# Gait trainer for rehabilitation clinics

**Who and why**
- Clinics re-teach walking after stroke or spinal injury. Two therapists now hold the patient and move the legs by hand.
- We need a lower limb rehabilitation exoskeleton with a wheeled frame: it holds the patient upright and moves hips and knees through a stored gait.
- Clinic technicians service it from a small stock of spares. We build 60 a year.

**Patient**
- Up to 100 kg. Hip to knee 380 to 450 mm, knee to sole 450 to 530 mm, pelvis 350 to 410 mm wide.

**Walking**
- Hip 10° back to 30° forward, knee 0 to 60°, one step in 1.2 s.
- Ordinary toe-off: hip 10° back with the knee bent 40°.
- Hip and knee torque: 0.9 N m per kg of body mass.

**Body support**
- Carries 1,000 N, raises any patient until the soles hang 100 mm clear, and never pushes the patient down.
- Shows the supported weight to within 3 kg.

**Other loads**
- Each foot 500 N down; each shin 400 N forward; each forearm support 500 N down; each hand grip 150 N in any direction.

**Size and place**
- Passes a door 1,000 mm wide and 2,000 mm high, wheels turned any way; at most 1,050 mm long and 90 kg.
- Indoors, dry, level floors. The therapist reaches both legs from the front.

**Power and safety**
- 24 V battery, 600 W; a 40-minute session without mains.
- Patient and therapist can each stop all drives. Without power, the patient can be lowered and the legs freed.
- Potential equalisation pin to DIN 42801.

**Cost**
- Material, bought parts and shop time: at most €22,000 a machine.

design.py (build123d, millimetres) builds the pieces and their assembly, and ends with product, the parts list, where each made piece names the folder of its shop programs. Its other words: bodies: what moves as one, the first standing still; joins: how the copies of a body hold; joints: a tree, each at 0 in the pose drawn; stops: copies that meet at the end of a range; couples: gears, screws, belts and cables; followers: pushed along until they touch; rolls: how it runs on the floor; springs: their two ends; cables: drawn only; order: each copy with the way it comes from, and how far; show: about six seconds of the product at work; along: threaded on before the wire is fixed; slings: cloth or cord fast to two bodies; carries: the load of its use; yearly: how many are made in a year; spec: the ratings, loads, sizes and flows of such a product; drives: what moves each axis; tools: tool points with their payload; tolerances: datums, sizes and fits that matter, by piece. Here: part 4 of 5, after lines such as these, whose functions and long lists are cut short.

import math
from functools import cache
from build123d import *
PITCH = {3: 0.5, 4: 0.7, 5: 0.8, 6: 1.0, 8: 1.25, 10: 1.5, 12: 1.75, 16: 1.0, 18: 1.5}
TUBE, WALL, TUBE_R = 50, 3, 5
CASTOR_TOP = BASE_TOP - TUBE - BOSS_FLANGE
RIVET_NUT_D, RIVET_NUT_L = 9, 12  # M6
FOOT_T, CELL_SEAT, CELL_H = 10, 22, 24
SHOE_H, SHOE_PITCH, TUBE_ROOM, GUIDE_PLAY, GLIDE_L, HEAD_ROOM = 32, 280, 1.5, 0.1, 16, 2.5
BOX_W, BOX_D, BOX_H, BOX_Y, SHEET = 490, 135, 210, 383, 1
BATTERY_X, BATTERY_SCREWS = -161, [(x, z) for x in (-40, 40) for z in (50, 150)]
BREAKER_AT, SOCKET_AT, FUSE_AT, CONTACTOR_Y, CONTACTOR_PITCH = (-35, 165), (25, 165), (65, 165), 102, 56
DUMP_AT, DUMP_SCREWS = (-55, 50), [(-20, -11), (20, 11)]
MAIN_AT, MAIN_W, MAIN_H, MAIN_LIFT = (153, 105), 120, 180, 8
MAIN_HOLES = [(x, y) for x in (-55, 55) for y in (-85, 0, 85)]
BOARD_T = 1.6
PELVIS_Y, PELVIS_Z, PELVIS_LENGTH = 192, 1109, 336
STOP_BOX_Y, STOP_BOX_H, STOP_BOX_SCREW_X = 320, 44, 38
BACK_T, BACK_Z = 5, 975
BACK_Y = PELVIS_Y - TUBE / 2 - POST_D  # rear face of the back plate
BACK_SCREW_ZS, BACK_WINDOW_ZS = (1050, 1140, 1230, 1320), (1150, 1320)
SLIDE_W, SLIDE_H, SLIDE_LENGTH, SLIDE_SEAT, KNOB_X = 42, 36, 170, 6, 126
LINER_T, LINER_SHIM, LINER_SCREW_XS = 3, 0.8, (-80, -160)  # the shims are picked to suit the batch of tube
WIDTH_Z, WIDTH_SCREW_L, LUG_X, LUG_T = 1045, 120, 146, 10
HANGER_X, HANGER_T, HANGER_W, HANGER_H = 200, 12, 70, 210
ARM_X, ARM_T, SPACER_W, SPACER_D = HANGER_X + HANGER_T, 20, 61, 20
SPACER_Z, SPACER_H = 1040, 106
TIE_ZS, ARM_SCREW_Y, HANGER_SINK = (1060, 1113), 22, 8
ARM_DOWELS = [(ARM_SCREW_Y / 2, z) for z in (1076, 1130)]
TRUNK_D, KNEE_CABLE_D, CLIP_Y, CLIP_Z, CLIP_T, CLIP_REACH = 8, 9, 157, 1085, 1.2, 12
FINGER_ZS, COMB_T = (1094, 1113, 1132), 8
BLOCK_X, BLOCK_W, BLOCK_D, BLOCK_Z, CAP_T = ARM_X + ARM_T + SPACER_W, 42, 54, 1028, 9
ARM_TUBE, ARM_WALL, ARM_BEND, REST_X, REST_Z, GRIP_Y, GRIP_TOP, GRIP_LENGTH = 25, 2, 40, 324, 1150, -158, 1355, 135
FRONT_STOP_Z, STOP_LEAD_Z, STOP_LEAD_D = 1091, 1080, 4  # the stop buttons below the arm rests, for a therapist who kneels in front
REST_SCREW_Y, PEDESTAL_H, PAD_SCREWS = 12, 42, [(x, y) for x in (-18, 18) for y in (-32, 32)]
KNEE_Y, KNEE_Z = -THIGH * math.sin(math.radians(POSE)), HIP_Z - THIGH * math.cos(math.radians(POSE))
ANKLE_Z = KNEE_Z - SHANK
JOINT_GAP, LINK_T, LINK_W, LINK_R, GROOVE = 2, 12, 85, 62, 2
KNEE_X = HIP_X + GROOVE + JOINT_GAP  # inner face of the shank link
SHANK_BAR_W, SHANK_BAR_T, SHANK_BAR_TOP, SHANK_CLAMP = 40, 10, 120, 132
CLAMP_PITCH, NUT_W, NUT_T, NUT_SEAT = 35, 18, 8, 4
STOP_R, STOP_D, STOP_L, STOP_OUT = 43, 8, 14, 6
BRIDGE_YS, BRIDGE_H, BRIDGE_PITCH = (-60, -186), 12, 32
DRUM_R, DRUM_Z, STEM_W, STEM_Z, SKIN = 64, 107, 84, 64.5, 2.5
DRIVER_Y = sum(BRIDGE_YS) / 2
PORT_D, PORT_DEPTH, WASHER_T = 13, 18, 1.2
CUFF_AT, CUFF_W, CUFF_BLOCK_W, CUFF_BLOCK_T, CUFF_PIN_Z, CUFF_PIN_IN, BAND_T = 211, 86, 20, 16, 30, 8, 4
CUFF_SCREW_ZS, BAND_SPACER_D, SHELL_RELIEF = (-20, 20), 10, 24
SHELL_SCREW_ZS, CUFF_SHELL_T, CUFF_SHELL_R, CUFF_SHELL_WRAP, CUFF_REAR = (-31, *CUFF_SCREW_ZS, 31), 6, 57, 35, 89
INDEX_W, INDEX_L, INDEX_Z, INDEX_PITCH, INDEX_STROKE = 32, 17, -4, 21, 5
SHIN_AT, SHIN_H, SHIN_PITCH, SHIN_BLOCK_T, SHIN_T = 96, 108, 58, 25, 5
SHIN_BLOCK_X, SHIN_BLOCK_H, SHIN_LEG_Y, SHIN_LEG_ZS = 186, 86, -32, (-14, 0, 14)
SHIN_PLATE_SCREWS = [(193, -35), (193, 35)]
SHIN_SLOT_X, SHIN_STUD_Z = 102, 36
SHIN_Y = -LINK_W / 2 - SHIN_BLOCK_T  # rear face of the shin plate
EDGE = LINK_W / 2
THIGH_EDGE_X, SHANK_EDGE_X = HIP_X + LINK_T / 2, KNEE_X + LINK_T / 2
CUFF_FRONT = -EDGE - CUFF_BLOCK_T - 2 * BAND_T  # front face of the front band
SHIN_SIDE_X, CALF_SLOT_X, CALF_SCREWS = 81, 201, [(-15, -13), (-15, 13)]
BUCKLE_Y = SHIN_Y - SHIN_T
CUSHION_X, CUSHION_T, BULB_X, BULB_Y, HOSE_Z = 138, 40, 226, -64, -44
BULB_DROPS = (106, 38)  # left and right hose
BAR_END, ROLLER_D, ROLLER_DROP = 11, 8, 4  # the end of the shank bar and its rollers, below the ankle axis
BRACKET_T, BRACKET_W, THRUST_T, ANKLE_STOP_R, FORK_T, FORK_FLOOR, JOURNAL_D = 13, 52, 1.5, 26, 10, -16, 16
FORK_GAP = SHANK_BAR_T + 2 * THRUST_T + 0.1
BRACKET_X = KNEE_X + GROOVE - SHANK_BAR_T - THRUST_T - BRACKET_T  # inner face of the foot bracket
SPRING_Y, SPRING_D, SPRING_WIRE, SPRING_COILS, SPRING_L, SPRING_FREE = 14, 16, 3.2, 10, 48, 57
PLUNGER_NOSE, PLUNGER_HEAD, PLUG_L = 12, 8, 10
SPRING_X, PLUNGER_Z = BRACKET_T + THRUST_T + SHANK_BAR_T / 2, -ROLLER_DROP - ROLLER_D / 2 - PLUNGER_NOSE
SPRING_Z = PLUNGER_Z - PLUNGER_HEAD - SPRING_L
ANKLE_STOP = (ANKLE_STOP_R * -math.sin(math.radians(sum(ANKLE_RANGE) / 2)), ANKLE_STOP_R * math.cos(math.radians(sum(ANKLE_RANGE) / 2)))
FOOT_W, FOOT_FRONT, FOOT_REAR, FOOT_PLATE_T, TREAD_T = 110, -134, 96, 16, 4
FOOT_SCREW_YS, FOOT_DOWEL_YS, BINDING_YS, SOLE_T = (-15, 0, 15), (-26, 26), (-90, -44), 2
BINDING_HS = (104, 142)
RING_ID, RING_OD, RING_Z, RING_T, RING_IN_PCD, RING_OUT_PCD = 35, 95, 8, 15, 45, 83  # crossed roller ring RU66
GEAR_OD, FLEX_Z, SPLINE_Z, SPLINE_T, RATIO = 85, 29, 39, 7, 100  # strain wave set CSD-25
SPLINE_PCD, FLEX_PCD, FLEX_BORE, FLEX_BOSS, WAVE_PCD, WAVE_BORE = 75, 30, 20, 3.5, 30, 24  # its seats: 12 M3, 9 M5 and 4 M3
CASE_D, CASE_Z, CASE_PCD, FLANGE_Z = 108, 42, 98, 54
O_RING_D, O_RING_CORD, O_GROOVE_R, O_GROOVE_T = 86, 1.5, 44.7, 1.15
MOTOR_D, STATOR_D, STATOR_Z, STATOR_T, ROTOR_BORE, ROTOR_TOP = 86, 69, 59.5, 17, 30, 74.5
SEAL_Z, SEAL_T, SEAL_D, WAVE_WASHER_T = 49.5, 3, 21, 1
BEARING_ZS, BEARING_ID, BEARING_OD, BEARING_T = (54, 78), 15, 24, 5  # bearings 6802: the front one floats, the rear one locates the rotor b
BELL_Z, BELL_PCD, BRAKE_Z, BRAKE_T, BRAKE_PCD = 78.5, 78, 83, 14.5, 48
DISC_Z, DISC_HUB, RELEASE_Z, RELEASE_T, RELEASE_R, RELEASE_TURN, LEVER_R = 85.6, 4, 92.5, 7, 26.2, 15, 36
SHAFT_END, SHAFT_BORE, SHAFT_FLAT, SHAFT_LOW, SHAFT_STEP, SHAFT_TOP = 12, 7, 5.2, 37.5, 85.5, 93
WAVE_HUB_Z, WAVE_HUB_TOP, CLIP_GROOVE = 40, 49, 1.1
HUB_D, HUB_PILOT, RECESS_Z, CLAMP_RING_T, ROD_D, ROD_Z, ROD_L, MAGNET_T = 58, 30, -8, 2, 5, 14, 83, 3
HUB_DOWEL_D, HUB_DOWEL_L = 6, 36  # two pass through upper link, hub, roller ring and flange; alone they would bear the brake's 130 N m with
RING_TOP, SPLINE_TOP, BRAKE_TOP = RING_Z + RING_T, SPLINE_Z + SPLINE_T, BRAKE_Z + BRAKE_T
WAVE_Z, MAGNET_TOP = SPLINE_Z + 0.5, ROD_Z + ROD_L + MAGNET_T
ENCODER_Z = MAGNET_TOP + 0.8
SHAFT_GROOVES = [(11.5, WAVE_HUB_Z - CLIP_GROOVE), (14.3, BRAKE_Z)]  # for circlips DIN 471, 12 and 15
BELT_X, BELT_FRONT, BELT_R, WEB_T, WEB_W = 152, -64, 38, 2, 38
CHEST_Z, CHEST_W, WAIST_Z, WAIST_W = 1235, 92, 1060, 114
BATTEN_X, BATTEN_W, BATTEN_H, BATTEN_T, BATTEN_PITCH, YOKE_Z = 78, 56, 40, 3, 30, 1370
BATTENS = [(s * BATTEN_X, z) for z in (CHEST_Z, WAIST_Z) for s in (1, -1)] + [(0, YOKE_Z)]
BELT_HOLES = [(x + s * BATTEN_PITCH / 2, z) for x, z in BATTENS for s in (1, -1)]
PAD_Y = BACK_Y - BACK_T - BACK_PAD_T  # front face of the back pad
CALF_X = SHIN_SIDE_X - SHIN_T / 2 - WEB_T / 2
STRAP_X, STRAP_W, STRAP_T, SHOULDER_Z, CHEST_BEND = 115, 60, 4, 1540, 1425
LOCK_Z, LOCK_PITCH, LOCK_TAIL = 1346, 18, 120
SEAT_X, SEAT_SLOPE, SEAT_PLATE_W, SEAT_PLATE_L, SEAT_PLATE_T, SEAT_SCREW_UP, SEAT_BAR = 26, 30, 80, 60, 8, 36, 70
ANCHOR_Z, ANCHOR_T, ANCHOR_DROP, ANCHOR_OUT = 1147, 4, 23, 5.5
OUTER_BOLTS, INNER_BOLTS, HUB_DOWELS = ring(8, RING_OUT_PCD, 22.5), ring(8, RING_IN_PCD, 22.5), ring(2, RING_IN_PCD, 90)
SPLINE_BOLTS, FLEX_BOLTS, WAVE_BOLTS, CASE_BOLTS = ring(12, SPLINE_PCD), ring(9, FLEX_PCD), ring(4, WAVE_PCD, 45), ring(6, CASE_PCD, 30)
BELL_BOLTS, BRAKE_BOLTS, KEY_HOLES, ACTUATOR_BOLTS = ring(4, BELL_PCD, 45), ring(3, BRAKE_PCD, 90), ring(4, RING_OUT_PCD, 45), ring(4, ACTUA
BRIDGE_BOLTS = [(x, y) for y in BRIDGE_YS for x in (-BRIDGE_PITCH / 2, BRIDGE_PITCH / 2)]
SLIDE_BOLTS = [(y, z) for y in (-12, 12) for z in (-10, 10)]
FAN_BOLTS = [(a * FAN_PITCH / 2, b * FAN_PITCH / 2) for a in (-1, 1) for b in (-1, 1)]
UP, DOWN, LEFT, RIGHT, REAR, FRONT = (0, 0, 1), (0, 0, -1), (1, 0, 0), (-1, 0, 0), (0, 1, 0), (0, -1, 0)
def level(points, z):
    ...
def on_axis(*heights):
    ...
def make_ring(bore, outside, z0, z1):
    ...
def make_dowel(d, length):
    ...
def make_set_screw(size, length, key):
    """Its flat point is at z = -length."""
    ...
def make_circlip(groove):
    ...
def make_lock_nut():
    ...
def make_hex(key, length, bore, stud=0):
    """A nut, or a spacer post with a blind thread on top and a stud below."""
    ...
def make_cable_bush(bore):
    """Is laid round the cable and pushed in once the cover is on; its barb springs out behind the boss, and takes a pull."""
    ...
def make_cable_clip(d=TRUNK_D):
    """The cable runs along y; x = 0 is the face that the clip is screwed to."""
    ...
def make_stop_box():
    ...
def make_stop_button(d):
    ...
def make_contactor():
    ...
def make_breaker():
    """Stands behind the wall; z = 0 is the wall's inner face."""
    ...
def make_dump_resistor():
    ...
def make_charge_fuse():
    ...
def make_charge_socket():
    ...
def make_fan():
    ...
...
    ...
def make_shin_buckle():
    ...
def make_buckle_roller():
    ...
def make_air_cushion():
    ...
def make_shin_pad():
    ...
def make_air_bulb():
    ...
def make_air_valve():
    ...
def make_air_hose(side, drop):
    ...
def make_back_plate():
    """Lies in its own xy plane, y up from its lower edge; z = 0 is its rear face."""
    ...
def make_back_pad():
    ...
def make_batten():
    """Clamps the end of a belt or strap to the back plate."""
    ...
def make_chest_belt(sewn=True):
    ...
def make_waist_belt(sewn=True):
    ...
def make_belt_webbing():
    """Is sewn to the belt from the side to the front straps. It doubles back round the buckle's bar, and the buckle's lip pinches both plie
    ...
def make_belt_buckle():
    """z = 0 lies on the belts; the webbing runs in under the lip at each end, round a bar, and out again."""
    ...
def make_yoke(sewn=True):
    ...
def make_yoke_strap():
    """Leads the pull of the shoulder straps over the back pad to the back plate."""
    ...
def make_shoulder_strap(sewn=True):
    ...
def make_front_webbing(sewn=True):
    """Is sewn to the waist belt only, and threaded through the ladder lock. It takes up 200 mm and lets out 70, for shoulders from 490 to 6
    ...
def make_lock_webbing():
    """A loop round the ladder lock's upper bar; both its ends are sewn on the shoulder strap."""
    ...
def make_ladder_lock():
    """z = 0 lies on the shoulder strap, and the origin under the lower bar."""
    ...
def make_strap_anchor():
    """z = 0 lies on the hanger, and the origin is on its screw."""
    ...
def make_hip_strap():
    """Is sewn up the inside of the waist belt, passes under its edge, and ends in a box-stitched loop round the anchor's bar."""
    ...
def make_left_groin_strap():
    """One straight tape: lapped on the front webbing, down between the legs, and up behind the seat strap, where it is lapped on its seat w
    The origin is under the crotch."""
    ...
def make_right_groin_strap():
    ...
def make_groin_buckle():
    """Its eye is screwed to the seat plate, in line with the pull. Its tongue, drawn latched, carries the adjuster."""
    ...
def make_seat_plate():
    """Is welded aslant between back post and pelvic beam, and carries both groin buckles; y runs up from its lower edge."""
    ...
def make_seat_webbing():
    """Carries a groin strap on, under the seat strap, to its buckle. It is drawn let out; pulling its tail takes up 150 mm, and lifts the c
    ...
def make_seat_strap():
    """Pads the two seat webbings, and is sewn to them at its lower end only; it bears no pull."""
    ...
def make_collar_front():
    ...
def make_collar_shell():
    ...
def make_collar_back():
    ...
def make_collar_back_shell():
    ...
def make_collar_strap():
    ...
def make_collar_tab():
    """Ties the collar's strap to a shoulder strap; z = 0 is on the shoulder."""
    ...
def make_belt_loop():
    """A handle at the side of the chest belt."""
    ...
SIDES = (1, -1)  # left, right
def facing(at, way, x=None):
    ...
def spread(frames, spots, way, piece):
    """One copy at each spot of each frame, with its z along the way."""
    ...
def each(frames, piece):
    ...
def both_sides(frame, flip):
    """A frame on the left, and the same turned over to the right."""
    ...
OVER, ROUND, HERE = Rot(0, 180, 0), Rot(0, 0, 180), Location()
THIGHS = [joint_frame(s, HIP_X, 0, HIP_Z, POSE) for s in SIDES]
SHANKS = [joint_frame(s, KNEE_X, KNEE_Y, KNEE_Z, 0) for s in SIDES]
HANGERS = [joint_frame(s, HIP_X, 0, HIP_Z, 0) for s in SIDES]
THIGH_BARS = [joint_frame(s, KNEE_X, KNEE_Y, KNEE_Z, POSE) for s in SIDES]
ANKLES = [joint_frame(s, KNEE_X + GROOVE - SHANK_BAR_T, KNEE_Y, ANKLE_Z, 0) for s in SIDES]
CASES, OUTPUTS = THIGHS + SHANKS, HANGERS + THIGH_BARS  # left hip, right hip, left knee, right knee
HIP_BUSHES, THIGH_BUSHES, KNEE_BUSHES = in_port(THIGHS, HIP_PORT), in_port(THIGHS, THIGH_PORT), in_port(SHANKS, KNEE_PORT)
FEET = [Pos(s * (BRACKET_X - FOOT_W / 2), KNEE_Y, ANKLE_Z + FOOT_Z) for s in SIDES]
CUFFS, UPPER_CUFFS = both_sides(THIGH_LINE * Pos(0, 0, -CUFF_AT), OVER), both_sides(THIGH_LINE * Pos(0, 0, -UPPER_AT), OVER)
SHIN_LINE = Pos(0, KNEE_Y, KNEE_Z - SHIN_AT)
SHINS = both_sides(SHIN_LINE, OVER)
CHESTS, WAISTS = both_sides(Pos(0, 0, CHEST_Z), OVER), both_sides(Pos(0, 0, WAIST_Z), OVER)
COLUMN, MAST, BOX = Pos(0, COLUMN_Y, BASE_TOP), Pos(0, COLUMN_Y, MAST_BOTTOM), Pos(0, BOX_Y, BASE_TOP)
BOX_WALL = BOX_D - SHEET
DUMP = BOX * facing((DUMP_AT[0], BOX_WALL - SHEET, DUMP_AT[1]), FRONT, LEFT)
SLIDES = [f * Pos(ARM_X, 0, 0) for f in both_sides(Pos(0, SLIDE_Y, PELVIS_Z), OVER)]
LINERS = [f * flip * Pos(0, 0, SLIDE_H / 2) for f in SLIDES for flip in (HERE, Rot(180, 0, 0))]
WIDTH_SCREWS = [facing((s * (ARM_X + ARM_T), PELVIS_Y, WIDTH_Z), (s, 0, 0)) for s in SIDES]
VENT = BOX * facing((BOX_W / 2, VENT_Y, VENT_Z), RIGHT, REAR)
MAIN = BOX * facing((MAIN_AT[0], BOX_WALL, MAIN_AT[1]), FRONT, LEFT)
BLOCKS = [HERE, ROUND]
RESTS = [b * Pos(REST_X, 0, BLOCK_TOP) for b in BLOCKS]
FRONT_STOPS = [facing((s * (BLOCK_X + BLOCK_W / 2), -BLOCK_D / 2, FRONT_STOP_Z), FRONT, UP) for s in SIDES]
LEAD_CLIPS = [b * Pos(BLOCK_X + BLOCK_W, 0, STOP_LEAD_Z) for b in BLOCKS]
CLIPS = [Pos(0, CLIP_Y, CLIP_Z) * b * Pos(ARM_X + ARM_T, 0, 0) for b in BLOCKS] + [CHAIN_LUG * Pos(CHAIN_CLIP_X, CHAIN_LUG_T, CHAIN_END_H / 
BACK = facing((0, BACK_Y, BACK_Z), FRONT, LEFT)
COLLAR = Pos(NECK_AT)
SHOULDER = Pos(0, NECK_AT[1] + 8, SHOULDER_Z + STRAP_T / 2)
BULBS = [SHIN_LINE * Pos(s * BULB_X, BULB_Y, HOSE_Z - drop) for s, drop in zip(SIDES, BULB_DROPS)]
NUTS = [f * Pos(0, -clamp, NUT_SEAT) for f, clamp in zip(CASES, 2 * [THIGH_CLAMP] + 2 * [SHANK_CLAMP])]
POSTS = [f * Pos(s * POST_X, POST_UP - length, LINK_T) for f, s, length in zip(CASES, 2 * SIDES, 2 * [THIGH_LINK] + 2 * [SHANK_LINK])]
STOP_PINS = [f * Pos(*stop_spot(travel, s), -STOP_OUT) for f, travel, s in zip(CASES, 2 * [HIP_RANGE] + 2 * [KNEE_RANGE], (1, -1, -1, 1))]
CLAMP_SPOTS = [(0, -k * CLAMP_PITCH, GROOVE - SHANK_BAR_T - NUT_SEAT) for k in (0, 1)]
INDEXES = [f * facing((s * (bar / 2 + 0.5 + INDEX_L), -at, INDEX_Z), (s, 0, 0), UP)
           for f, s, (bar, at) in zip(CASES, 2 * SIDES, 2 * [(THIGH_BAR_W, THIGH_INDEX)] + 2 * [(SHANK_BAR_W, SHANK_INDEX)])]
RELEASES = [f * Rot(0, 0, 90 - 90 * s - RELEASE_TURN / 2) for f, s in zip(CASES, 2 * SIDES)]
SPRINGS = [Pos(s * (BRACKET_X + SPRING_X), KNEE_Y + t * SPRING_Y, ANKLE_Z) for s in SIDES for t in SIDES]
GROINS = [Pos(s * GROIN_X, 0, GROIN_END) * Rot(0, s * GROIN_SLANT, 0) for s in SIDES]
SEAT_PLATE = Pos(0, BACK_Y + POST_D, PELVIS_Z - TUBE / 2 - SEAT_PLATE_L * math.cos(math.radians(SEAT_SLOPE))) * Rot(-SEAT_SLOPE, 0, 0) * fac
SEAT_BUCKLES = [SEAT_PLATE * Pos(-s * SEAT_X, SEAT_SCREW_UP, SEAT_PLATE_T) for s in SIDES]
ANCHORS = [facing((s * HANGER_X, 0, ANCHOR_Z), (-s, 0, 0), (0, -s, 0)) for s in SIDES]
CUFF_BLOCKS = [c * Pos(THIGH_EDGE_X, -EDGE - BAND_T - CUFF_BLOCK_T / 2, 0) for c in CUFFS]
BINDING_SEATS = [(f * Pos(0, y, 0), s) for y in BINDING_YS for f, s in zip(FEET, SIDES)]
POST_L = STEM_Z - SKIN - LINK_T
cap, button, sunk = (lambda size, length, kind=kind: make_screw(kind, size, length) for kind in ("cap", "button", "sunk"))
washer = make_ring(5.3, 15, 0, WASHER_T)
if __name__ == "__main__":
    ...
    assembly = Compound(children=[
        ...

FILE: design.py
        *spread([BOX], [(BATTERY_X + x, BOX_WALL, z) for x, z in BATTERY_SCREWS], REAR, button(5, 10)),  # Battery screw
        BOX * Pos(0, CONTACTOR_Y, SHEET) * make_contactor(),  # Contactor-1
        *spread([BOX], [(s * CONTACTOR_PITCH / 2, CONTACTOR_Y, 0) for s in SIDES], DOWN, button(4, 8)),  # Contactor screw
        BOX * facing((BREAKER_AT[0], BOX_WALL - SHEET, BREAKER_AT[1]), REAR, LEFT) * make_breaker(),  # Breaker-1
        BOX * facing((BREAKER_AT[0], BOX_WALL, BREAKER_AT[1]), REAR) * make_hex(19, 3, 16),  # Breaker nut-1
        DUMP * make_dump_resistor(),  # Dump resistor-1
        *spread([DUMP], level(DUMP_SCREWS, -SHEET), DOWN, button(3, 6)),  # Resistor screw
        BOX * facing((SOCKET_AT[0], BOX_WALL, SOCKET_AT[1]), REAR) * make_charge_socket(),  # Charge socket-1
        BOX * facing((FUSE_AT[0], BOX_WALL, FUSE_AT[1]), REAR) * make_charge_fuse(),  # Charge fuse-1
        *spread([BOX], [(x, BOX_WALL - SHEET, z) for x, z in (SOCKET_AT, FUSE_AT)], FRONT, make_hex(19, 3, 16)),  # Panel nut
        *spread([MAIN], level(MAIN_HOLES, 0), UP, make_ring(3, 4.2, 0, MAIN_LIFT)),  # Standoff
        MAIN * Pos(0, 0, MAIN_LIFT) * make_main_board(),  # Main board-1
        *spread([MAIN], level(MAIN_HOLES, MAIN_LIFT + BOARD_T), UP, button(3, 6)),  # Main board screw
        *spread([VENT], level(FAN_BOLTS, 0), UP, make_dowel(4, 35)),  # Fan stud
        VENT * Pos(0, 0, SHEET) * make_fan(),  # Fan-1
        *spread([VENT], level(FAN_BOLTS, SHEET + 25), UP, make_hex(7, 3.2, 4)),  # Fan nut
        *each(SLIDES, make_slide_bar()),  # Slide bar
        *each(LINERS, make_liner_shim()),  # Liner shim
        *each([f * Pos(0, 0, LINER_SHIM) for f in LINERS], make_slide_liner()),  # Slide liner
        *spread(LINERS, [(x, 0, LINER_SHIM + LINER_T - 0.5) for x in LINER_SCREW_XS], UP, sunk(3, 8)),  # Liner screw
        *each(WIDTH_SCREWS, make_star_knob(10, WIDTH_SCREW_L)),  # Width screw
        *spread(WIDTH_SCREWS, [(0, 0, -ARM_T - 0.1)], DOWN, make_lock_nut()),  # Width collar
        *spread([HERE], [(s * KNOB_X, PELVIS_Y + TUBE / 2, PELVIS_Z) for s in SIDES], REAR, make_star_knob(8, 20)),  # Star knob
        *each([facing((x, 0, PELVIS_Z), LEFT, REAR) for x in (ARM_X, -ARM_X - ARM_T)], make_pelvic_arm()),  # Pelvic arm
        *spread(SLIDES, [(ARM_T - SLIDE_SEAT, y, z) for y, z in SLIDE_BOLTS], LEFT, cap(8, 30)),  # Slide screw
        *each(CLIPS, make_cable_clip()),  # Cable clip
        *spread(CLIPS, [(2 * CLIP_T, 0, CLIP_REACH)], LEFT, button(5, 10)),  # Clip screw
        HANGERS[0] * make_left_hip_hanger(),  # Left hip hanger-1
        HANGERS[1] * make_right_hip_hanger(),  # Right hip hanger-1
        *[facing((s * (HANGER_X + HANGER_SINK), ARM_SCREW_Y, z), (-s, 0, 0)) * cap(8, 20) for s in SIDES for z in TIE_ZS],  # Hanger screw
        *spread([HERE], [(s * (HANGER_X + HANGER_T / 2), -HANGER_W / 2, z) for s in SIDES for z in FINGER_ZS], FRONT, button(3, 6)),  # Edge screw
        *[facing((s * HANGER_X, y, z), (s, 0, 0)) * make_dowel(8, 2 * HANGER_T) for s in SIDES for y, z in ARM_DOWELS],  # Hanger dowel
        *[facing((s * (HANGER_X + HANGER_SINK), 0, z), (-s, 0, 0)) * cap(8, 100) for s in SIDES for z in TIE_ZS],  # Tie screw
        *each([f * Pos(ARM_X + ARM_T, 0, SPACER_Z) for f in (HERE, ROUND)], make_rest_spacer()),  # Rest spacer
        *each([facing((s * ARM_X, -SPACER_D / 2, FINGER_ZS[1]), FRONT, (s, 0, 0)) for s in SIDES], make_comb()),  # Comb
        *spread([HERE], [(s * (ARM_X + ARM_T / 2), -SPACER_D / 2 - COMB_T, z) for s in SIDES for z in FINGER_ZS[::2]], FRONT, button(4, 16)),  # Comb screw
        *each([b * Pos(BLOCK_X, 0, BLOCK_Z) for b in BLOCKS], make_side_block()),  # Side block
        *each([b * Pos(BLOCK_X, 0, BLOCK_Z) for b in BLOCKS], make_block_cap()),  # Block cap
        *each(FRONT_STOPS, make_stop_box()),  # Front stop box
        *each([f * Pos(0, 0, STOP_BOX_H) for f in FRONT_STOPS], make_stop_button(40)),  # Front stop button
        *spread(FRONT_STOPS, [(t * STOP_BOX_SCREW_X, 0, 4) for t in SIDES], UP, button(4, 8)),  # Front stop screw
        *spread(FRONT_STOPS, [(t * STOP_BOX_SCREW_X, 0, -BLOCK_D) for t in SIDES], DOWN, button(4, 6)),  # Block screw
        *each(LEAD_CLIPS, make_cable_clip(STOP_LEAD_D)),  # Lead clip
        *spread(LEAD_CLIPS, [(2 * CLIP_T, 0, CLIP_REACH)], LEFT, button(5, 10)),  # Lead clip screw
        Pos(REST_X, 0, REST_Z) * make_left_arm_tube(),  # Left arm tube-1
        Pos(-REST_X, 0, REST_Z) * make_right_arm_tube(),  # Right arm tube-1
        *each([Pos(s * REST_X, GRIP_Y, GRIP_TOP) for s in SIDES], make_grip()),  # Grip
        *each(RESTS, make_pad_pedestal()),  # Pad pedestal
        *spread(RESTS, [(0, s * REST_SCREW_Y, PEDESTAL_H - 6.5) for s in SIDES], UP, cap(6, 50)),  # Rest screw
        *each([r * Pos(0, 0, PEDESTAL_H) for r in RESTS], make_pad_plate()),  # Pad plate
        *each([r * Pos(0, 0, PEDESTAL_H) for r in RESTS], make_arm_pad()),  # Arm pad
        *spread(RESTS, level(PAD_SCREWS, PEDESTAL_H - 4), DOWN, button(4, 8)),  # Pad screw
        *each(THIGHS, make_thigh_link()),  # Thigh link
        *each(SHANKS, make_shank_link()),  # Shank link
        *each(STOP_PINS, make_dowel(STOP_D, STOP_L)),  # Stop pin
        *each(CASES, make_roller_ring_outer()),  # Roller ring outer
        *each(OUTPUTS, make_roller_ring_inner()),  # Roller ring inner
        *each(CASES, make_gear_housing()),  # Gear housing
        *spread(CASES, level(OUTER_BOLTS, 4.2), DOWN, cap(4, 25)),  # Ring screw
        *each(OUTPUTS, make_output_hub()),  # Output hub
        *spread(OUTPUTS, level(HUB_DOWELS, RECESS_Z + 0.5), UP, make_dowel(HUB_DOWEL_D, HUB_DOWEL_L)),  # Hub dowel
        *each(OUTPUTS, make_clamp_ring()),  # Clamp ring
        *spread(OUTPUTS, level(INNER_BOLTS, RECESS_Z - CLAMP_RING_T), DOWN, cap(4, 25)),  # Output screw
        *each(OUTPUTS, make_flexspline()),  # Flexspline
        *spread(OUTPUTS, level(FLEX_BOLTS, FLEX_Z + FLEX_BOSS), UP, cap(5, 10)),  # Flexspline screw
        *each(OUTPUTS, make_flexspline_flange()),  # Flexspline flange
        *spread(OUTPUTS, level(INNER_BOLTS, FLEX_Z - 0.2), UP, sunk(4, 12)),  # Flange screw
        *spread(OUTPUTS, level(KEY_HOLES, -JOINT_GAP - HANGER_T), DOWN, button(4, 6)),  # Blanking screw
        *each(CASES, make_circular_spline()),  # Circular spline
        *spread(CASES, level(SPLINE_BOLTS, SPLINE_TOP), UP, cap(3, 14)),  # Spline screw
        *each(CASES, make_wave_generator()),  # Wave generator
        *each(CASES, make_wave_hub()),  # Wave hub
        *spread(CASES, level(WAVE_BOLTS, WAVE_HUB_TOP - 0.2), UP, sunk(3, 8)),  # Wave screw
        *each([f * Pos(0, 0, WAVE_HUB_Z - 1) for f in CASES], make_circlip(SHAFT_GROOVES[0][0])),  # Hub circlip
        *each([f * Pos(0, 0, BRAKE_Z) for f in CASES], make_circlip(SHAFT_GROOVES[1][0])),  # Bearing circlip
        *each([f * Pos(0, 0, ROD_Z) for f in OUTPUTS], make_encoder_rod()),  # Encoder rod
        *each([f * Pos(0, 0, ROD_Z + ROD_L) for f in OUTPUTS], make_dowel(ROD_D, MAGNET_T)),  # Output magnet
        *each(CASES, make_motor_housing()),  # Motor housing
        *spread(CASES, level(CASE_BOLTS, FLANGE_Z), UP, cap(4, 20)),  # Case screw
        *each([f * Pos(0, 0, CASE_Z + O_GROOVE_T / 2) for f in CASES], make_o_ring()),  # O-ring
        *each(CASES, make_shaft_seal()),  # Shaft seal
        *each(CASES, make_ring(42, STATOR_D, STATOR_Z, STATOR_Z + STATOR_T)),  # Stator
        *each(CASES, make_ring(ROTOR_BORE, 41, STATOR_Z + 2, ROTOR_TOP)),  # Rotor
        *each(CASES, make_rotor_shaft()),  # Rotor shaft
        *each([f * Pos(0, 0, z) for f in CASES for z in BEARING_ZS], make_bearing_ring(False)),  # Bearing inner
        *each([f * Pos(0, 0, z) for f in CASES for z in BEARING_ZS], make_bearing_ring(True)),  # Bearing outer
        *each([f * Pos(0, 0, BEARING_ZS[0] - WAVE_WASHER_T) for f in CASES], make_wave_washer()),  # Wave washer
        *each(CASES, make_ring(ROD_D + 0.08, SHAFT_BORE - 0.04, SHAFT_TOP - 8, SHAFT_TOP)),  # Rod bush
        *each(CASES, make_end_bell()),  # End bell
        *each(CASES, make_lead_grommet()),  # Lead grommet
        *spread(CASES, level(BELL_BOLTS, BRAKE_Z), UP, cap(3, 12)),  # Bell screw
        *each(CASES, make_brake_body()),  # Brake body
        *each(CASES, make_brake_disc()),  # Brake disc
        *each(RELEASES, make_release_ring()),  # Release ring
        *spread(RELEASES, [(LEVER_R, 0, RELEASE_Z)], LEFT, make_release_lever()),  # Release lever
        *each(CASES, make_encoder_ring()),  # Encoder ring
        *each(CASES, make_encoder()),  # Encoder
        *spread(CASES, level(BRAKE_BOLTS, ENCODER_Z + BOARD_T), UP, button(3, 25)),  # Brake screw
        *each([f * Pos(0, y, LINK_T) for f in CASES for y in BRIDGE_YS], make_board_bridge()),  # Board bridge
        *each([f * Pos(0, DRIVER_Y, LINK_T + BRIDGE_H) for f in CASES], make_driver_board()),  # Driver board
        *spread(CASES, level(BRIDGE_BOLTS, LINK_T + BRIDGE_H + BOARD_T), UP, cap(3, 20)),  # Bridge screw
        *each(POSTS, make_hex(5.5, POST_L, 3, 6)),  # Cover post
        THIGHS[0] * make_left_thigh_cover(),  # Left thigh cover-1
        THIGHS[1] * make_right_thigh_cover(),  # Right thigh cover-1
        SHANKS[0] * make_left_shank_cover(),  # Left shank cover-1
        SHANKS[1] * make_right_shank_cover(),  # Right shank cover-1
        *each(HIP_BUSHES, make_cable_bush(TRUNK_D)),  # Trunk bush
        *each(THIGH_BUSHES + KNEE_BUSHES, make_cable_bush(KNEE_CABLE_D)),  # Knee bush
        *[f * facing((s * STEM_W / 2, BRIDGE_YS[0], LINK_T + 8), (s, 0, 0)) * button(3, 8) for f in CASES for s in SIDES],  # Cover screw
        *each([p * Pos(0, 0, POST_L + SKIN) for p in POSTS], button(3, 8)),  # Post screw
        *each(NUTS, make_nut_plate()),  # Nut plate
        *spread(NUTS, CLAMP_SPOTS, DOWN, button(8, 20)),  # Length screw
        *each(INDEXES, make_index_block()),  # Index block
        *spread(INDEXES, [(INDEX_Z - GROOVE, s * INDEX_PITCH / 2, -INDEX_L / 2) for s in SIDES], RIGHT, button(4, 20)),  # Index screw
        *each(INDEXES, make_index_body()),  # Index body
        *each(INDEXES, make_index_pin()),  # Index pin
        *each(THIGH_BARS, make_thigh_bar()),  # Thigh bar
        *each(ANKLES, make_shank_bar()),  # Shank bar
        *spread(ANKLES, [(s * SPRING_Y, -ROLLER_DROP, 0) for s in SIDES], UP, make_dowel(ROLLER_D, SHANK_BAR_T)),  # Ankle roller
        *spread(ANKLES, on_axis(-THRUST_T - FORK_T, FORK_GAP - THRUST_T), UP, make_ring(JOURNAL_D + 0.05, JOURNAL_D + 2.04, 0, FORK_T)),  # Ankle bush
        *each(ANKLES, make_ankle_pin()),  # Ankle pin
        *each(ANKLES, make_ring(12, JOURNAL_D, SHANK_BAR_T, SHANK_BAR_T + 12)),  # Ankle ring
        *spread(ANKLES, on_axis(SHANK_BAR_T + 12), UP, make_ring(8.4, 16, 0, 1.6)),  # Ankle washer
        *spread(ANKLES, on_axis(SHANK_BAR_T + 13.6), UP, button(8, 16)),  # Ankle screw
        *spread(ANKLES, on_axis(-THRUST_T, SHANK_BAR_T), UP, make_ring(JOURNAL_D + 0.2, 30, 0, THRUST_T)),  # Thrust washer

        *[facing((s * (BRACKET_X + BRACKET_T + STOP_OUT), KNEE_Y + ANKLE_STOP[0], ANKLE_Z + ANKLE_STOP[1]), (-s, 0, 0)) * make_dowel(STOP_D, STOP_L) for s in SIDES],  # Ankle stop
        Pos(BRACKET_X, KNEE_Y, ANKLE_Z) * make_left_foot_bracket(),  # Left foot bracket-1
        Pos(-BRACKET_X, KNEE_Y, ANKLE_Z) * make_right_foot_bracket(),  # Right foot bracket-1
        *spread(SPRINGS, on_axis(PLUNGER_Z), UP, make_ankle_plunger()),  # Ankle plunger
        *spread(SPRINGS, on_axis(SPRING_Z), UP, make_ankle_spring()),  # Ankle spring
        *spread(SPRINGS, on_axis(SPRING_Z - PLUG_L), DOWN, make_set_screw(18, PLUG_L, 8)),  # Spring plug
        *each(FEET, make_footplate()),  # Footplate
        *each([f * Pos(0, 0, FOOT_PLATE_T) for f in FEET], make_tread()),  # Tread
        *each([f * Pos(0, 0, -SOLE_T) for f in FEET], make_sole()),  # Sole
        *[f * facing((s * (FOOT_W / 2 + FORK_T), y, FOOT_PLATE_T / 2), (s, 0, 0)) * button(6, 25) for f, s in zip(FEET, SIDES) for y in FOOT_SCREW_YS],  # Foot screw
        *[f * facing((s * (FOOT_W / 2 + FORK_T), y, FOOT_PLATE_T / 2), (-s, 0, 0)) * make_dowel(6, 2 * FORK_T) for f, s in zip(FEET, SIDES) for y in FOOT_DOWEL_YS],  # Foot dowel
        *each([f for f, s in BINDING_SEATS[:2]], make_binding(BINDING_HS[0])),  # Toe binding
        *each([f for f, s in BINDING_SEATS[2:]], make_binding(BINDING_HS[1])),  # Instep binding
        *each([f * Rot(0, 0, 90 - 90 * s) * Pos(FOOT_W / 2 + 3, 0, BINDING_HS[k // 2] - 52) for k, (f, s) in enumerate(BINDING_SEATS)], make_ratchet()),  # Ratchet
        *[f * facing((t * (FOOT_W / 2 + 3), 0, FOOT_PLATE_T / 2), (t, 0, 0)) * button(5, 12) for f, s in BINDING_SEATS for t in SIDES],  # Binding screw
        *each(CUFF_BLOCKS, make_cuff_block()),  # Cuff block
        *spread(CUFF_BLOCKS, [(CUFF_BLOCK_W / 2 - CUFF_PIN_IN, 0, s * CUFF_PIN_Z) for s in SIDES], LEFT, make_dowel(5, 20)),  # Cuff pin
        CUFFS[0] * make_left_thigh_shell(),  # Left thigh shell-1
        CUFFS[0] * make_right_thigh_shell(),  # Right thigh shell-1
        *each(CUFFS, make_shell_pad()),  # Shell pad
        *each(CUFFS, make_front_band()),  # Front band
        *each(CUFFS, make_rear_band()),  # Rear band
        *each(UPPER_CUFFS, make_upper_band()),  # Upper band
        CUFFS[0] * facing((178, CUFF_FRONT, 0), FRONT, LEFT) * make_band_tab(),  # Band tab-1
        CUFFS[0] * facing((-178, CUFF_FRONT, 0), FRONT, LEFT) * make_band_tab(),  # Band tab-2
        *spread(CUFFS, [(THIGH_EDGE_X, -EDGE, z) for z in CUFF_SCREW_ZS], FRONT, make_ring(5.3, BAND_SPACER_D, 0, BAND_T)),  # Front band washer
        *spread(CUFFS, [(THIGH_EDGE_X, CUFF_FRONT + BAND_T, z) for z in CUFF_SCREW_ZS], FRONT, button(5, 30)),  # Front band screw
        *spread(CUFFS, [(THIGH_EDGE_X, EDGE + CUFF_SHELL_T, z) for z in SHELL_SCREW_ZS], REAR, button(5, 16)),  # Rear band screw
        *each(SHINS, make_shin_block()),  # Shin block
        *spread(SHINS, [(KNEE_X - LINK_T, SHIN_LEG_Y, z) for z in SHIN_LEG_ZS], RIGHT, button(6, 25)),  # Shin block screw
        *spread(SHINS, [(x, BUCKLE_Y, z) for x, z in SHIN_PLATE_SCREWS], FRONT, button(6, 16)),  # Shin plate screw
        *each(SHINS, make_shin_plate()),  # Shin plate
        *each(SHINS, make_shin_buckle()),  # Shin buckle
        *spread(SHINS, [(SHIN_SLOT_X, BUCKLE_Y, s * SHIN_STUD_Z) for s in SIDES], FRONT, button(3, 5)),  # Slot screw
        *each(SHINS, make_buckle_roller()),  # Buckle roller
        *spread(SHINS, [(SHANK_EDGE_X, BUCKLE_Y - 5, s * SHIN_PITCH / 2) for s in SIDES], FRONT, button(5, 45)),  # Shin screw
        *each(SHINS, make_calf_strap()),  # Calf strap
        *each(SHINS, make_calf_tab()),  # Calf tab
        *spread(SHINS, [(CALF_X - WEB_T / 2, y, z) for y, z in CALF_SCREWS], RIGHT, washer),  # Calf washer
        *spread(SHINS, [(CALF_X - WEB_T / 2 - WASHER_T, y, z) for y, z in CALF_SCREWS], RIGHT, button(5, 8)),  # Calf screw
        *each(SHINS, make_air_cushion()),  # Air cushion
        *each([SHIN_LINE * facing((s * CUSHION_X, SHIN_Y + CUSHION_T, -10), REAR, LEFT) for s in SIDES], make_shin_pad()),  # Shin pad
        SHIN_LINE * make_air_hose(1, BULB_DROPS[0]),  # Left air hose-1
        SHIN_LINE * make_air_hose(-1, BULB_DROPS[1]),  # Right air hose-1
        *each(BULBS, make_air_valve()),  # Air valve
        *each(BULBS, make_air_bulb()),  # Air bulb
        BACK * make_back_plate(),  # Back plate-1
        *spread([HERE], [(0, BACK_Y - BACK_T, z) for z in BACK_SCREW_ZS], FRONT, sunk(6, 16)),  # Back screw
        BACK * Pos(0, 0, BACK_T) * make_back_pad(),  # Back pad-1
        *each(CHESTS, make_chest_belt()),  # Chest belt
        *each(WAISTS, make_waist_belt()),  # Waist belt
        *each([facing((x, BACK_Y + BAND_T, z), REAR, LEFT) for x, z in BATTENS], make_batten()),  # Batten
        *spread([HERE], [(x, BACK_Y + BAND_T + BATTEN_T, z) for x, z in BELT_HOLES], REAR, button(5, 12)),  # Belt screw
        *each(CHESTS + WAISTS, make_belt_webbing()),  # Belt webbing
        *each([facing((0, BELT_FRONT, z), FRONT, LEFT) for z in (CHEST_Z, WAIST_Z)], make_belt_buckle()),  # Belt buckle
        facing((0, PAD_Y, 0), FRONT, LEFT) * make_yoke(),  # Yoke-1
        *each([Pos(s * STRAP_X, 0, 0) for s in SIDES], make_shoulder_strap()),  # Shoulder strap
        *each([Pos(s * STRAP_X, 0, 0) for s in SIDES], make_front_webbing()),  # Front webbing
        *each([Pos(s * STRAP_X, 0, 0) for s in SIDES], make_lock_webbing()),  # Lock webbing
        *each([facing((s * STRAP_X, BELT_FRONT - WEB_T, LOCK_Z), FRONT, LEFT) for s in SIDES], make_ladder_lock()),  # Ladder lock
        *each(ANCHORS, make_strap_anchor()),  # Strap anchor
        *spread(ANCHORS, on_axis(ANCHOR_T), UP, button(8, 16)),  # Anchor screw
        *each([HERE, ROUND], make_hip_strap()),  # Hip strap
        HERE * make_yoke_strap(),  # Yoke strap-1
        GROINS[0] * make_left_groin_strap(),  # Left groin strap-1
        GROINS[1] * make_right_groin_strap(),  # Right groin strap-1
        SEAT_PLATE * make_seat_plate(),  # Seat plate-1
        *each(SEAT_BUCKLES, make_groin_buckle()),  # Groin buckle
        *spread(SEAT_BUCKLES, on_axis(ANCHOR_T), UP, button(8, 12)),  # Buckle screw
        *each([Pos(s * SEAT_X, 0, 0) for s in SIDES], make_seat_webbing()),  # Seat webbing
        HERE * make_seat_strap(),  # Seat strap-1
        COLLAR * make_collar_front(),  # Collar front-1
        COLLAR * make_collar_shell(),  # Collar shell-1
        COLLAR * make_collar_back(),  # Collar back-1
        COLLAR * make_collar_back_shell(),  # Collar back shell-1
        COLLAR * make_collar_strap(),  # Collar strap-1
        *each(both_sides(SHOULDER, ROUND), make_collar_tab()),  # Collar tab
        *each([f * Pos(0, 10, 0) for f in CHESTS], make_belt_loop()),  # Belt loop
    ])


# ---------------------------------------------------------------- product
STEEL, SHEET_STEEL, ALU, ALU_STRONG, ALU_SHEET, POM = "mild steel S235", "steel DC01", "aluminium 6061-T6", "aluminium 7075-T6", "aluminium 5052-H32", "acetal (POM)"
WHITE, BLACK, BRIGHT, BLACK_PLASTIC, BLACK_CLOTH = "#f0f0f2 paint", "#18181a paint", "aluminium", "#1a1a1c plastic", "#1c1c1e plastic"
MADE = {
    (STEEL, WHITE): ["Rear beam", "Side rail", "Rail cap", "Castor boss", "Beam sleeve", "Column foot", "Left arm tube", "Right arm tube"],
    ("structural steel S355", WHITE): ["Column"],
    (STEEL, BLACK): ["Mast", "Mast cap", "Boom", "Boom cap", "Cheek", "Pelvic beam", "Width lug", "Back post", "Rest sleeve", "Seat plate"],
    (SHEET_STEEL, WHITE): ["Box tray", "Box hood"],
    (POM, "#f0f0f2 plastic"): ["Column head"],
    (POM, BLACK_PLASTIC): ["Slide liner"],
    (ALU_SHEET, BRIGHT): ["Head shim", "Liner shim"],
    (ALU_SHEET, WHITE): ["Cable duct", "Box panel"],
    (ALU, WHITE): ["Rest spacer", "Side block", "Pad pedestal"],
    (ALU, BLACK): ["Slide bar", "Pelvic arm", "Comb", "Cuff block", "Shin block", "Index block", "Footplate", "Chain lug"],
    (ALU, BRIGHT): ["Gear housing", "Motor housing", "End bell", "Board bridge", "Mast shoe"],
    # 7075 would soften in a powder oven, so it is anodised and dyed
    (ALU_STRONG, "#18181a anodised"): ["Left hip hanger", "Right hip hanger", "Thigh link", "Shank link", "Thigh bar", "Shank bar", "Output hub", "Left foot bracket", "Right foot bracket"],
    (ALU_SHEET, BLACK): ["Column strip", "Back plate", "Batten", "Shin plate", "Pad plate", "Left thigh shell", "Right thigh shell"],
    ("stainless steel 304", "stainless steel"): ["Clamp ring", "Encoder rod"],
    ("alloy steel 42CrMo4", "blackened steel"): ["Rotor shaft"],
    ("alloy steel 42CrMo4", "nickel"): ["Ankle pin"],
    ("steel C45", "blackened steel"): ["Nut plate", "Flexspline flange", "Wave hub"],
    ("spring steel", "blackened steel"): ["Ankle spring"],
    ("PA12", WHITE): ["Left thigh cover", "Right thigh cover", "Left shank cover", "Right shank cover", "Block cap"],
    ("foam", "#9c3028 plastic"): ["Arm pad"],
    ("foam", "#4c4e54 plastic"): ["Back pad"],
    ("rubber", "black rubber"): ["Tread", "Sole", "Duct grommet"],
    ("fabric", BLACK_CLOTH): ["Front band", "Rear band", "Upper band", "Band tab", "Calf strap", "Calf tab", "Shin pad", "Chest belt", "Waist belt", "Belt webbing", "Yoke",
                              "Yoke strap", "Front webbing", "Left groin strap", "Right groin strap", "Seat strap", "Collar tab", "Belt loop", "Shell pad", "Lock webbing", "Hip strap", "Seat webbing"],
    ("fabric", "#58595c plastic"): ["Shoulder strap"],
    ("FR4", "green plastic"): ["Main board", "Driver board"],
}
# Every screw in a drive, leg or foot is fitted with medium thread locker, which also seals the through holes of the roller ring; the hub dowels are set in retaining compound.
SCREWS = {
    "ISO4762": {"Ring screw": "M4x25", "Output screw": "M4x25", "Flexspline screw": "M5x10", "Spline screw": "M3x14", "Case screw": "M4x20", "Bell screw": "M3x12",
                "Bridge screw": "M3x20", "Slide screw": "M8x30", "Hanger screw": "M8x20", "Tie screw": "M8x100", "Rest screw": "M6x50", "Drain screw": "M5x8"},
    "ISO7380": {"Column bolt": "M10x60", "Strip screw": "M3x5", "Head screw": "M6x20", "Box screw": "M6x12", "Hood screw": "M4x8", "Battery screw": "M5x10",
                "Contactor screw": "M4x8", "Main board screw": "M3x6", "Comb screw": "M4x16", "Pad screw": "M4x8", "Brake screw": "M3x25", "Cover screw": "M3x8",
                "Post screw": "M3x8", "Length screw": "M8x20", "Foot screw": "M6x25", "Binding screw": "M5x12", "Front band screw": "M5x30", "Rear band screw": "M5x16",
                "Shin screw": "M5x45", "Calf screw": "M5x8", "Belt screw": "M5x12", "Clip screw": "M5x10", "Actuator screw": "M5x16", "Stop box screw": "M4x8",
                "Resistor screw": "M3x6", "Blanking screw": "M4x6", "Index screw": "M4x20", "Ankle screw": "M8x16", "Shin block screw": "M6x25", "Shin plate screw": "M6x16",
                "Duct screw": "M3x4", "Lower chain screw": "M4x8", "Upper chain screw": "M4x12", "Lug screw": "M5x16", "Anchor screw": "M8x16", "Buckle screw": "M8x12", "Edge screw": "M3x6", "Slot screw": "M3x5",
                "Front stop screw": "M4x8", "Block screw": "M4x6", "Lead clip screw": "M5x10"},
    "ISO10642": {"Shoe screw": "M4x10", "Back screw": "M6x16", "Liner screw": "M3x8", "Flange screw": "M4x12", "Wave screw": "M3x8"},
    "ISO4026": {"Wheel screw": "M5x6"}, "ISO7040": {"Width collar": "M10"}, "ISO7089": {"Ankle washer": "M8"}, "ISO2338": {"Cuff pin": "5x20"},
    "ISO4032": {"Fan nut": "M4"}, "CLINCH": {"Clinch nut": "M4"}, "STANDOFF": {"Standoff": "M3x8"}, "STUD": {"Fan stud": "M4x35"},
    "BEARING": {"Bearing inner": "6802", "Bearing outer": "6802"}, "ORING": {"O-ring": "86x1.5"}, "MAGNET": {"Handset magnet": "25x4"},
}
BLACKENED = ["Output screw", "Ring screw", "Hanger screw", "Tie screw", "Slide screw", "Comb screw", "Strip screw", "Foot screw", "Binding screw", "Front band screw", "Rear band screw",
             "Shin screw", "Calf screw", "Belt screw", "Clip screw", "Cover screw", "Post screw", "Index screw", "Shin block screw", "Shin plate screw", "Anchor screw", "Buckle screw", "Cuff pin"]


def unit(name, material, finish, grams, *threads):
    return {"bought": name, "material": material, "finish": finish, "grams": grams, **({"threads": [t for group in threads for t in group]} if threads else {})}


def thread(size, spots, way, length, male=False):
    return [{"male": male, "d": size, "pitch": PITCH[size], "from": list(p), "to": [a + b * length for a, b in zip(p, way)]} for p in spots]


CASTOR = "twin-wheel medical castor 110 mm, 100 kg, M12 stem, with pedal lock"
ACTUATOR = "inline linear actuator 24 V 5 A, 3000 N push, stroke 360, self-locking lead screw Tr16 x 4, rod keyed against turning, backup nut, Hall encoder, limit switches and a shaft for hand drive"
GEAR_SET = "strain wave reducer component set CSD-25-100, 47 N m rated, 110 N m peak"
MOTOR = "frameless brushless motor 69 x 17, 24 V 250 W, 0.66 N m, with Hall sensors and thermistor"
ROLLER_RING = "crossed roller bearing RU66 UU, 35 x 95 x 15, with two 6.2 mm dowel holes in the inner ring"
BRAKE = "spring-applied disc brake 56 x 14.5, 24 V 6 W, 1.3 N m, with spring-return hand release, not latching"
STOP_SWITCH = "enclosed emergency stop switch, two break contacts, 24 V 3 A"
HAND_CONTROL = "handset 24 V 1 W with display, beeper, six keys, RS-485 and an emergency stop switch with two break contacts"
INDEX_PLUNGER = "spring index plunger M8, pin 4 mm"
TRACK_ROLLER = "needle bearing track roller NATR10 PP, 10 x 30 x 15, sealed, 8 kN static"
BINDING = "padded ratchet binding 20 mm"
NECK_BRACE, BUCKLE, CUSHION = "cervical collar, adult", "ratchet buckle for 50 mm strap", "air cushion with hose, valve and hand bulb"
BOUGHT = {
    "End plug": unit("ribbed tube plug 50 x 50 x 2", "HDPE", BLACK_PLASTIC, 14),
    "Earth pin": unit("equipotential pin DIN 42801, M6", "brass", "nickel", 18, thread(6, [(0, 0, 0)], DOWN, 12, True)),
    **{name: unit("blind rivet nut M6, steel, knurled, small countersunk head", "steel", "zinc steel", 4, thread(6, [(0, 0, 0)], DOWN, RIVET_NUT_L)) for name in ("Beam nut", "Post nut")},
    **{name: unit(f"hardened dowel pin ISO 8734 {size}", "bearing steel", "steel", grams)
       for name, size, grams in (("Stop pin", "8 x 14", 5.5), ("Ankle stop", "8 x 14", 5.5), ("Hub dowel", "6 x 36", 8), ("Hanger dowel", "8 x 24", 9.4), ("Foot dowel", "6 x 20", 4.4), ("Ankle roller", "8 x 10", 3.9),
                                 ("Guide axle", "10 x 32", 20))},
    **{name: unit(f"circlip DIN 471 {size} x 1", "spring steel", "blackened steel", grams) | {"flexible": True} for name, size, grams in (("Hub circlip", 12, 0.5), ("Bearing circlip", 15, 0.7))},
    "Shoe glide": unit("acetal glide screw M10 x 16, self-locking", POM, "#f0f0f2 plastic", 1.5, thread(10, [(0, 0, 0)], UP, GLIDE_L, True)),
    "Guide roller": unit(TRACK_ROLLER, "bearing steel", "steel", 45),
    "Guide race": unit(TRACK_ROLLER, "bearing steel", "steel", 19),
    "Calf washer": unit("large washer ISO 7093 5.3 x 15 x 1.2", "steel", "blackened steel", 1.4),
    "Front band washer": unit("spacer washer 5.3 x 10 x 4", "steel", "blackened steel", 1.8),
    "Castor stem": unit(CASTOR, "steel", "#6c6e72 plastic", 150, thread(12, [(0, 0, CASTOR_TOP)], UP, 20, True)),
    "Castor fork": unit(CASTOR, "PA6", "#e6e6e8 plastic", 240),
    "Castor wheel": unit(CASTOR, "PA6", "#dcdcde plastic", 220),
    "Castor tyre": unit(CASTOR, "polyurethane", "#4a4b4e plastic", 65),
    "Brake pedal": unit(CASTOR, "PA6", "#c8302c plastic", 15),
    "Steering pedal": unit(CASTOR, "PA6", "#2c9440 plastic", 15),
    "Rear pedal": unit(CASTOR, "PA6", "#6c6e72 plastic", 15),
    "Grommet": unit("split push-in cable grommet 6 x 12 x 3", "rubber", "black rubber", 1),
    "Mast grommet": unit("split push-in cable grommet 6 x 24 x 2.5", "rubber", "black rubber", 4),
    "Chain bracket": unit("round energy chain 35 mm, 770 long, with two end brackets with strain relief", "PA6", BLACK_PLASTIC, 140),
    "Trunk bush": unit("split strain relief grommet 8 x 13 x 14", "rubber", "black rubber", 2),
    "Knee bush": unit("split strain relief grommet 9 x 13 x 14", "rubber", "black rubber", 2),
    "Cable clip": unit("cable P-clip 8 mm", "stainless steel", "blackened steel", 5),
    "Actuator case": unit(ACTUATOR, "aluminium", BRIGHT, 1400, thread(5, level(ACTUATOR_BOLTS, 0), DOWN, 12)),
    "Actuator spindle": unit(ACTUATOR, "steel", "steel", 560),
    "Actuator rod": unit(ACTUATOR, "stainless steel", "stainless steel", 640, thread(12, [(0, 0, 0)], UP, 18)),
    "Load cell": unit("compression load cell 3 kN with amplifier 3.3 V, M12 stud", "stainless steel", "stainless steel", 160, thread(12, [(0, 0, CELL_H)], UP, 14, True)),
    "Hand wheel": unit("disc hand wheel 80 mm, bore 10, with fold-away handle", "PA6", BLACK_PLASTIC, 90, thread(5, [(5, 0, 8)], LEFT, 6)),
    "Stop box": unit(STOP_SWITCH, "PC", "#e0b818 plastic", 120),
    "Stop button": unit(STOP_SWITCH, "PA6", "#c8201c plastic", 20),
    "Front stop box": unit(STOP_SWITCH, "PC", "#e0b818 plastic", 120),
    "Front stop button": unit(STOP_SWITCH, "PA6", "#c8201c plastic", 20),
    "Lead clip": unit("cable P-clip 4 mm", "stainless steel", "blackened steel", 3),
    "Handset": unit(HAND_CONTROL, "ABS", "#3a3b3e plastic", 140),
    "Handset stop": unit(HAND_CONTROL, "PA6", "#c8201c plastic", 10),
    "Battery": unit("LiFePO4 battery pack 25.6 V 20 Ah, 60 A, 120 A for 10 s, with protection board and thermistor", "aluminium", "#28303c paint", 4300, thread(5, [(x, 0, z) for x, z in BATTERY_SCREWS], FRONT, 11)),
    "Contactor": unit("DC contactor 100 A with mirror contact, coil 24 V 3 W", "PBT-GF30 V0", BLACK_PLASTIC, 190, thread(4, [(s * CONTACTOR_PITCH / 2, 0, 0) for s in SIDES], UP, 8)),
    "Breaker": unit("main switch with circuit breaker (resettable fuse) 60 A 32 V, M16", "PA6", BLACK_PLASTIC, 70, thread(16, [(0, 0, 0)], UP, 8, True)),
    "Dump resistor": unit("aluminium-housed resistor 10 ohm 50 W", "aluminium", "brass", 30, thread(3, level(DUMP_SCREWS, 0), UP, 3)),
    "Charge socket": unit("charging socket 29.2 V 7 A with inhibit pin, M16", "PA6", BLACK_PLASTIC, 15, thread(16, [(0, 0, 0)], DOWN, 20, True)),
    "Charge fuse": unit("thermal circuit breaker (resettable fuse) 10 A 32 V, M16", "PA6", BLACK_PLASTIC, 25, thread(16, [(0, 0, 0)], DOWN, 42, True)),
    **{name: unit("panel nut M16 x 1", "brass", "nickel", 3, thread(16, [(0, 0, 0)], UP, 3)) for name in ("Panel nut", "Breaker nut")},
    "Fan": unit("fan 80 x 25, 24 V 2 W", "PBT-GF30", BLACK_PLASTIC, 80),
    "Star knob": unit("star knob DIN 6336, 40 mm, M8 x 20", "PA6", BLACK_PLASTIC, 32, thread(8, [(0, 0, 0)], DOWN, 20, True)),
    "Width screw": unit("star knob DIN 6336, 40 mm, M10 x 120", "steel", "#6c6e72 plastic", 85, thread(10, [(0, 0, 0)], DOWN, WIDTH_SCREW_L, True)),
    "Index body": unit(INDEX_PLUNGER, "steel", "blackened steel", 8, thread(8, [(0, 0, 0)], DOWN, INDEX_L, True)),
    "Index pin": unit(INDEX_PLUNGER, "steel", BLACK_PLASTIC, 6),
    "Grip": unit("hand grip 25 x 135", "rubber", "#2a2a2c plastic", 35),
    "Roller ring outer": unit(ROLLER_RING, "bearing steel", "blackened steel", 370),
    "Roller ring inner": unit(ROLLER_RING, "bearing steel", "blackened steel", 250, thread(4, level(INNER_BOLTS, RING_Z), UP, RING_T)),
    "Flexspline": unit(GEAR_SET, "steel", "steel", 50),
    "Circular spline": unit(GEAR_SET, "steel", "steel", 110),
    "Wave generator": unit(GEAR_SET, "steel", "steel", 80, thread(3, level(WAVE_BOLTS, SPLINE_TOP), DOWN, SPLINE_TOP - WAVE_Z)),
    "Shaft seal": unit("radial shaft seal 15 x 21 x 3", "rubber NBR", "black rubber", 1.3),
    "Wave washer": unit("wave spring washer for a 24 mm bearing seat, 25 N", "spring steel", "blackened steel", 0.3) | {"flexible": True},
    # steadies the encoder rod, and keeps the grease from passing through the hollow shaft
    "Rod bush": unit("bronze plain bearing 5 x 7 x 8", "phosphor bronze", "brass", 1.3),
    "Lead grommet": unit("split slot grommet 10 x 4.5 for two leads", "rubber", "black rubber", 0.6),
    "Stator": unit(MOTOR, "electrical steel", "copper", 170),
    "Rotor": unit(MOTOR, "steel", "steel", 60),
    "Brake body": unit(BRAKE, "steel", "zinc steel", 160),
    "Brake disc": unit(BRAKE, "steel", "steel", 20),
    "Release ring": unit(BRAKE, "steel", "zinc steel", 20, thread(5, [(LEVER_R, 0, RELEASE_Z)], RIGHT, 8)),
    "Release lever": unit("lever handle M5, 40 mm", "steel", "#c8201c plastic", 9, thread(5, [(0, 0, 0)], DOWN, 7, True)),
    "Encoder ring": unit("magnetic encoder ring 26 mm on an aluminium hub, bore 12", "aluminium", BRIGHT, 6),
    "Output magnet": unit("NdFeB disc magnet 5 x 3, N35H, diametrically magnetised", "NdFeB", "nickel", 0.4),
    "Encoder": unit("dual absolute magnetic encoder 3.3 V, 17 bit, SPI", "FR4", "green plastic", 12),
    "Cover post": unit("hex spacer M3 x 50, male and female", "brass", "nickel", 9, thread(3, [(0, 0, 0)], DOWN, 6, True), thread(3, [(0, 0, POST_L)], DOWN, 8)),
    "Ankle bush": unit("steel-backed PTFE plain bearing 16 x 18 x 10", "steel", "zinc steel", 4),
    "Ankle ring": unit("hardened inner ring 12 x 16 x 12", "bearing steel", "steel", 8),
    "Ankle plunger": unit("hardened support pin DIN 6321, 16 x 8", "bearing steel", "steel", 17),
    "Spring plug": unit("threaded plug M18 x 1.5 x 10 with hexagon socket", "steel", "blackened steel", 16, thread(18, [(0, 0, 0)], DOWN, PLUG_L, True)),
    "Thrust washer": unit("polymer thrust washer 16 x 30 x 1.5", "acetal (POM)", "#3a3b3e plastic", 1),
    "Toe binding": unit(BINDING, "TPU", BLACK_PLASTIC, 45),
    "Instep binding": unit(BINDING, "TPU", BLACK_PLASTIC, 55),
    "Ratchet": unit(BINDING, "aluminium", "#8a8b8e paint", 22),
    "Shin buckle": unit(BUCKLE, "aluminium", BLACK, 110),
    "Buckle roller": unit(BUCKLE, "stainless steel", "stainless steel", 30),
    "Air cushion": unit(CUSHION, "rubber", BLACK_PLASTIC, 30),
    "Left air hose": unit(CUSHION, "rubber", "black rubber", 4),
    "Right air hose": unit(CUSHION, "rubber", "black rubber", 3),
    "Air valve": unit(CUSHION, "brass", "chrome", 8),
    "Air bulb": unit(CUSHION, "rubber", BLACK_PLASTIC, 25),
    "Belt buckle": unit("side-release buckle 50 mm, adjustable at both ends", "acetal (POM)", "#2c2c2f plastic", 26),
    "Groin buckle": unit("steel push-button harness buckle 38 mm with bolt-on eye and adjustable tongue, 15 kN", "steel", "blackened steel", 150),
    "Strap anchor": unit("forged bolt-on anchor for 38 mm webbing, 10 kN", "steel", "blackened steel", 50),
    "Ladder lock": unit("ladder lock 38 mm", "acetal (POM)", "#2c2c2f plastic", 9),
    "Collar front": unit(NECK_BRACE, "foam", "#808184 plastic", 30),
    "Collar back": unit(NECK_BRACE, "foam", "#747578 plastic", 30),
    "Collar shell": unit(NECK_BRACE, "HDPE", "#c2c3c6 plastic", 45),
    "Collar back shell": unit(NECK_BRACE, "HDPE", "#a0a1a4 plastic", 40),
    "Collar strap": unit(NECK_BRACE, "fabric", "#8a8b8e plastic", 12),
}
PIECES = {name: {"folder": name.lower().replace(" ", "_"), "material": material, "finish": finish} for (material, finish), names in MADE.items() for name in names}
PIECES |= {name: {"bought": f"{norm} {size}", **({"finish": "blackened steel"} if name in BLACKENED else {})} for norm, sizes in SCREWS.items() for name, size in sizes.items()}
PIECES |= BOUGHT
PIECES |= {name: PIECES[name] | {"finish": "stainless steel"} for name in ("Length screw", "Ankle screw", "Blanking screw", "Edge screw", "Slot screw")}
PIECES["Castor boss"]["threads"] = thread(12, [(0, 0, 0)], UP, 24)
PIECES["Width lug"]["threads"] = thread(10, [(0, 0, 0)], UP, LUG_T)
PIECES["Nut plate"]["threads"] = thread(8, [(0, -k * CLAMP_PITCH, 0) for k in (0, 1)], UP, NUT_T)

# copies of a piece in each of its sets (a side, a castor or a drive)
PER_SET = {name: count for count, names in {
    2: ["Castor tyre", "Hanger screw", "Hanger dowel", "Tie screw", "Comb screw", "Rest screw", "Hub dowel", "Bearing inner", "Bearing outer", "Board bridge", "Cover screw", "Length screw",
        "Index screw", "Ankle bush", "Ankle roller", "Thrust washer", "Ankle plunger", "Ankle spring", "Spring plug", "Foot dowel", "Binding screw", "Front band washer", "Front band screw",
        "Cuff pin", "Slot screw", "Shin screw", "Shin plate screw", "Calf washer", "Calf screw", "Head screw", "Liner shim", "Slide liner",
        "Front stop screw", "Block screw"],
    3: ["Brake screw", "Foot screw", "Shin block screw", "Edge screw"],
    4: ["Rear band screw", "Shoe screw", "Shoe glide", "Slide screw", "Liner screw", "Pad screw", "Bell screw", "Bridge screw", "Wave screw", "Blanking screw"],
    6: ["Case screw"], 8: ["Ring screw", "Output screw", "Flange screw"], 9: ["Flexspline screw"], 12: ["Spline screw"]}.items() for name in names}


def of(k, *names):
    """The copies in set k."""
    return [f"{name}-{k * PER_SET.get(name, 1) + i + 1}" for name in names for i in range(PER_SET.get(name, 1))]


def every(count, *names):
    return [f"{name}-{i + 1}" for name in names for i in range(count)]


def join(how, k, *pairs):
    return [[a, b, how] for first, second in pairs for a in of(k, first) for b in of(k, second)]


def put(copies, way=None, travel=None):
    copies = [copies] if isinstance(copies, str) else copies
    return {"put": copies, **({"from": [round(v, 5) for v in way], "travel": travel} if way else {})}


def laid(copies, how="threaded"):
    return {"put": [copies] if isinstance(copies, str) else copies, "in_place": how}


def aside(name, steps, way, travel):
    return [{"group": name, "steps": steps}, put("@" + name, way, travel)]


def point(frame, *at):
    return [round(v, 3) for v in (frame * Pos(*at)).position]


def heading(frame, *way):
    return [round(v, 5) for v in ((frame * Pos(*way)).position - frame.position).normalized()]


HANDS, PEDALS = ("left", "right"), ["Brake pedal-1", "Steering pedal-1", "Rear pedal-1", "Rear pedal-2"]
AXES = ["left hip", "right hip", "left knee", "right knee"]
LINKS, COVERS = every(2, "Thigh link", "Shank link"), [f"{hand} {limb} cover-1" for limb in ("thigh", "shank") for hand in ("Left", "Right")]
OUTPUT_PLATES = ["Left hip hanger-1", "Right hip hanger-1", *every(2, "Thigh bar")]
ON_CASE = ["Stop pin", "Roller ring outer", "Gear housing", "Ring screw", "Circular spline", "Spline screw", "Motor housing", "Case screw", "O-ring", "Shaft seal", "Stator", "Bearing outer",
           "Wave washer", "End bell", "Lead grommet", "Bell screw", "Brake body", "Encoder", "Brake screw", "Board bridge", "Driver board", "Bridge screw", "Cover post", "Cover screw", "Post screw",
           "Index block", "Index screw", "Index body"]
ON_OUTPUT = ["Roller ring inner", "Output hub", "Hub dowel", "Clamp ring", "Output screw", "Flexspline flange", "Flange screw", "Flexspline", "Flexspline screw", "Encoder rod", "Output magnet", "Blanking screw"]
ON_ROTOR = ["Rotor shaft", "Rotor", "Wave generator", "Wave hub", "Wave screw", "Hub circlip", "Bearing inner", "Bearing circlip", "Rod bush", "Brake disc", "Encoder ring"]
MAST_FRAME = every(1, "Mast", "Mast cap", "Boom", "Boom cap", "Pelvic beam", "Back post", "Seat plate") + every(2, "Cheek", "Rest sleeve", "Width lug")
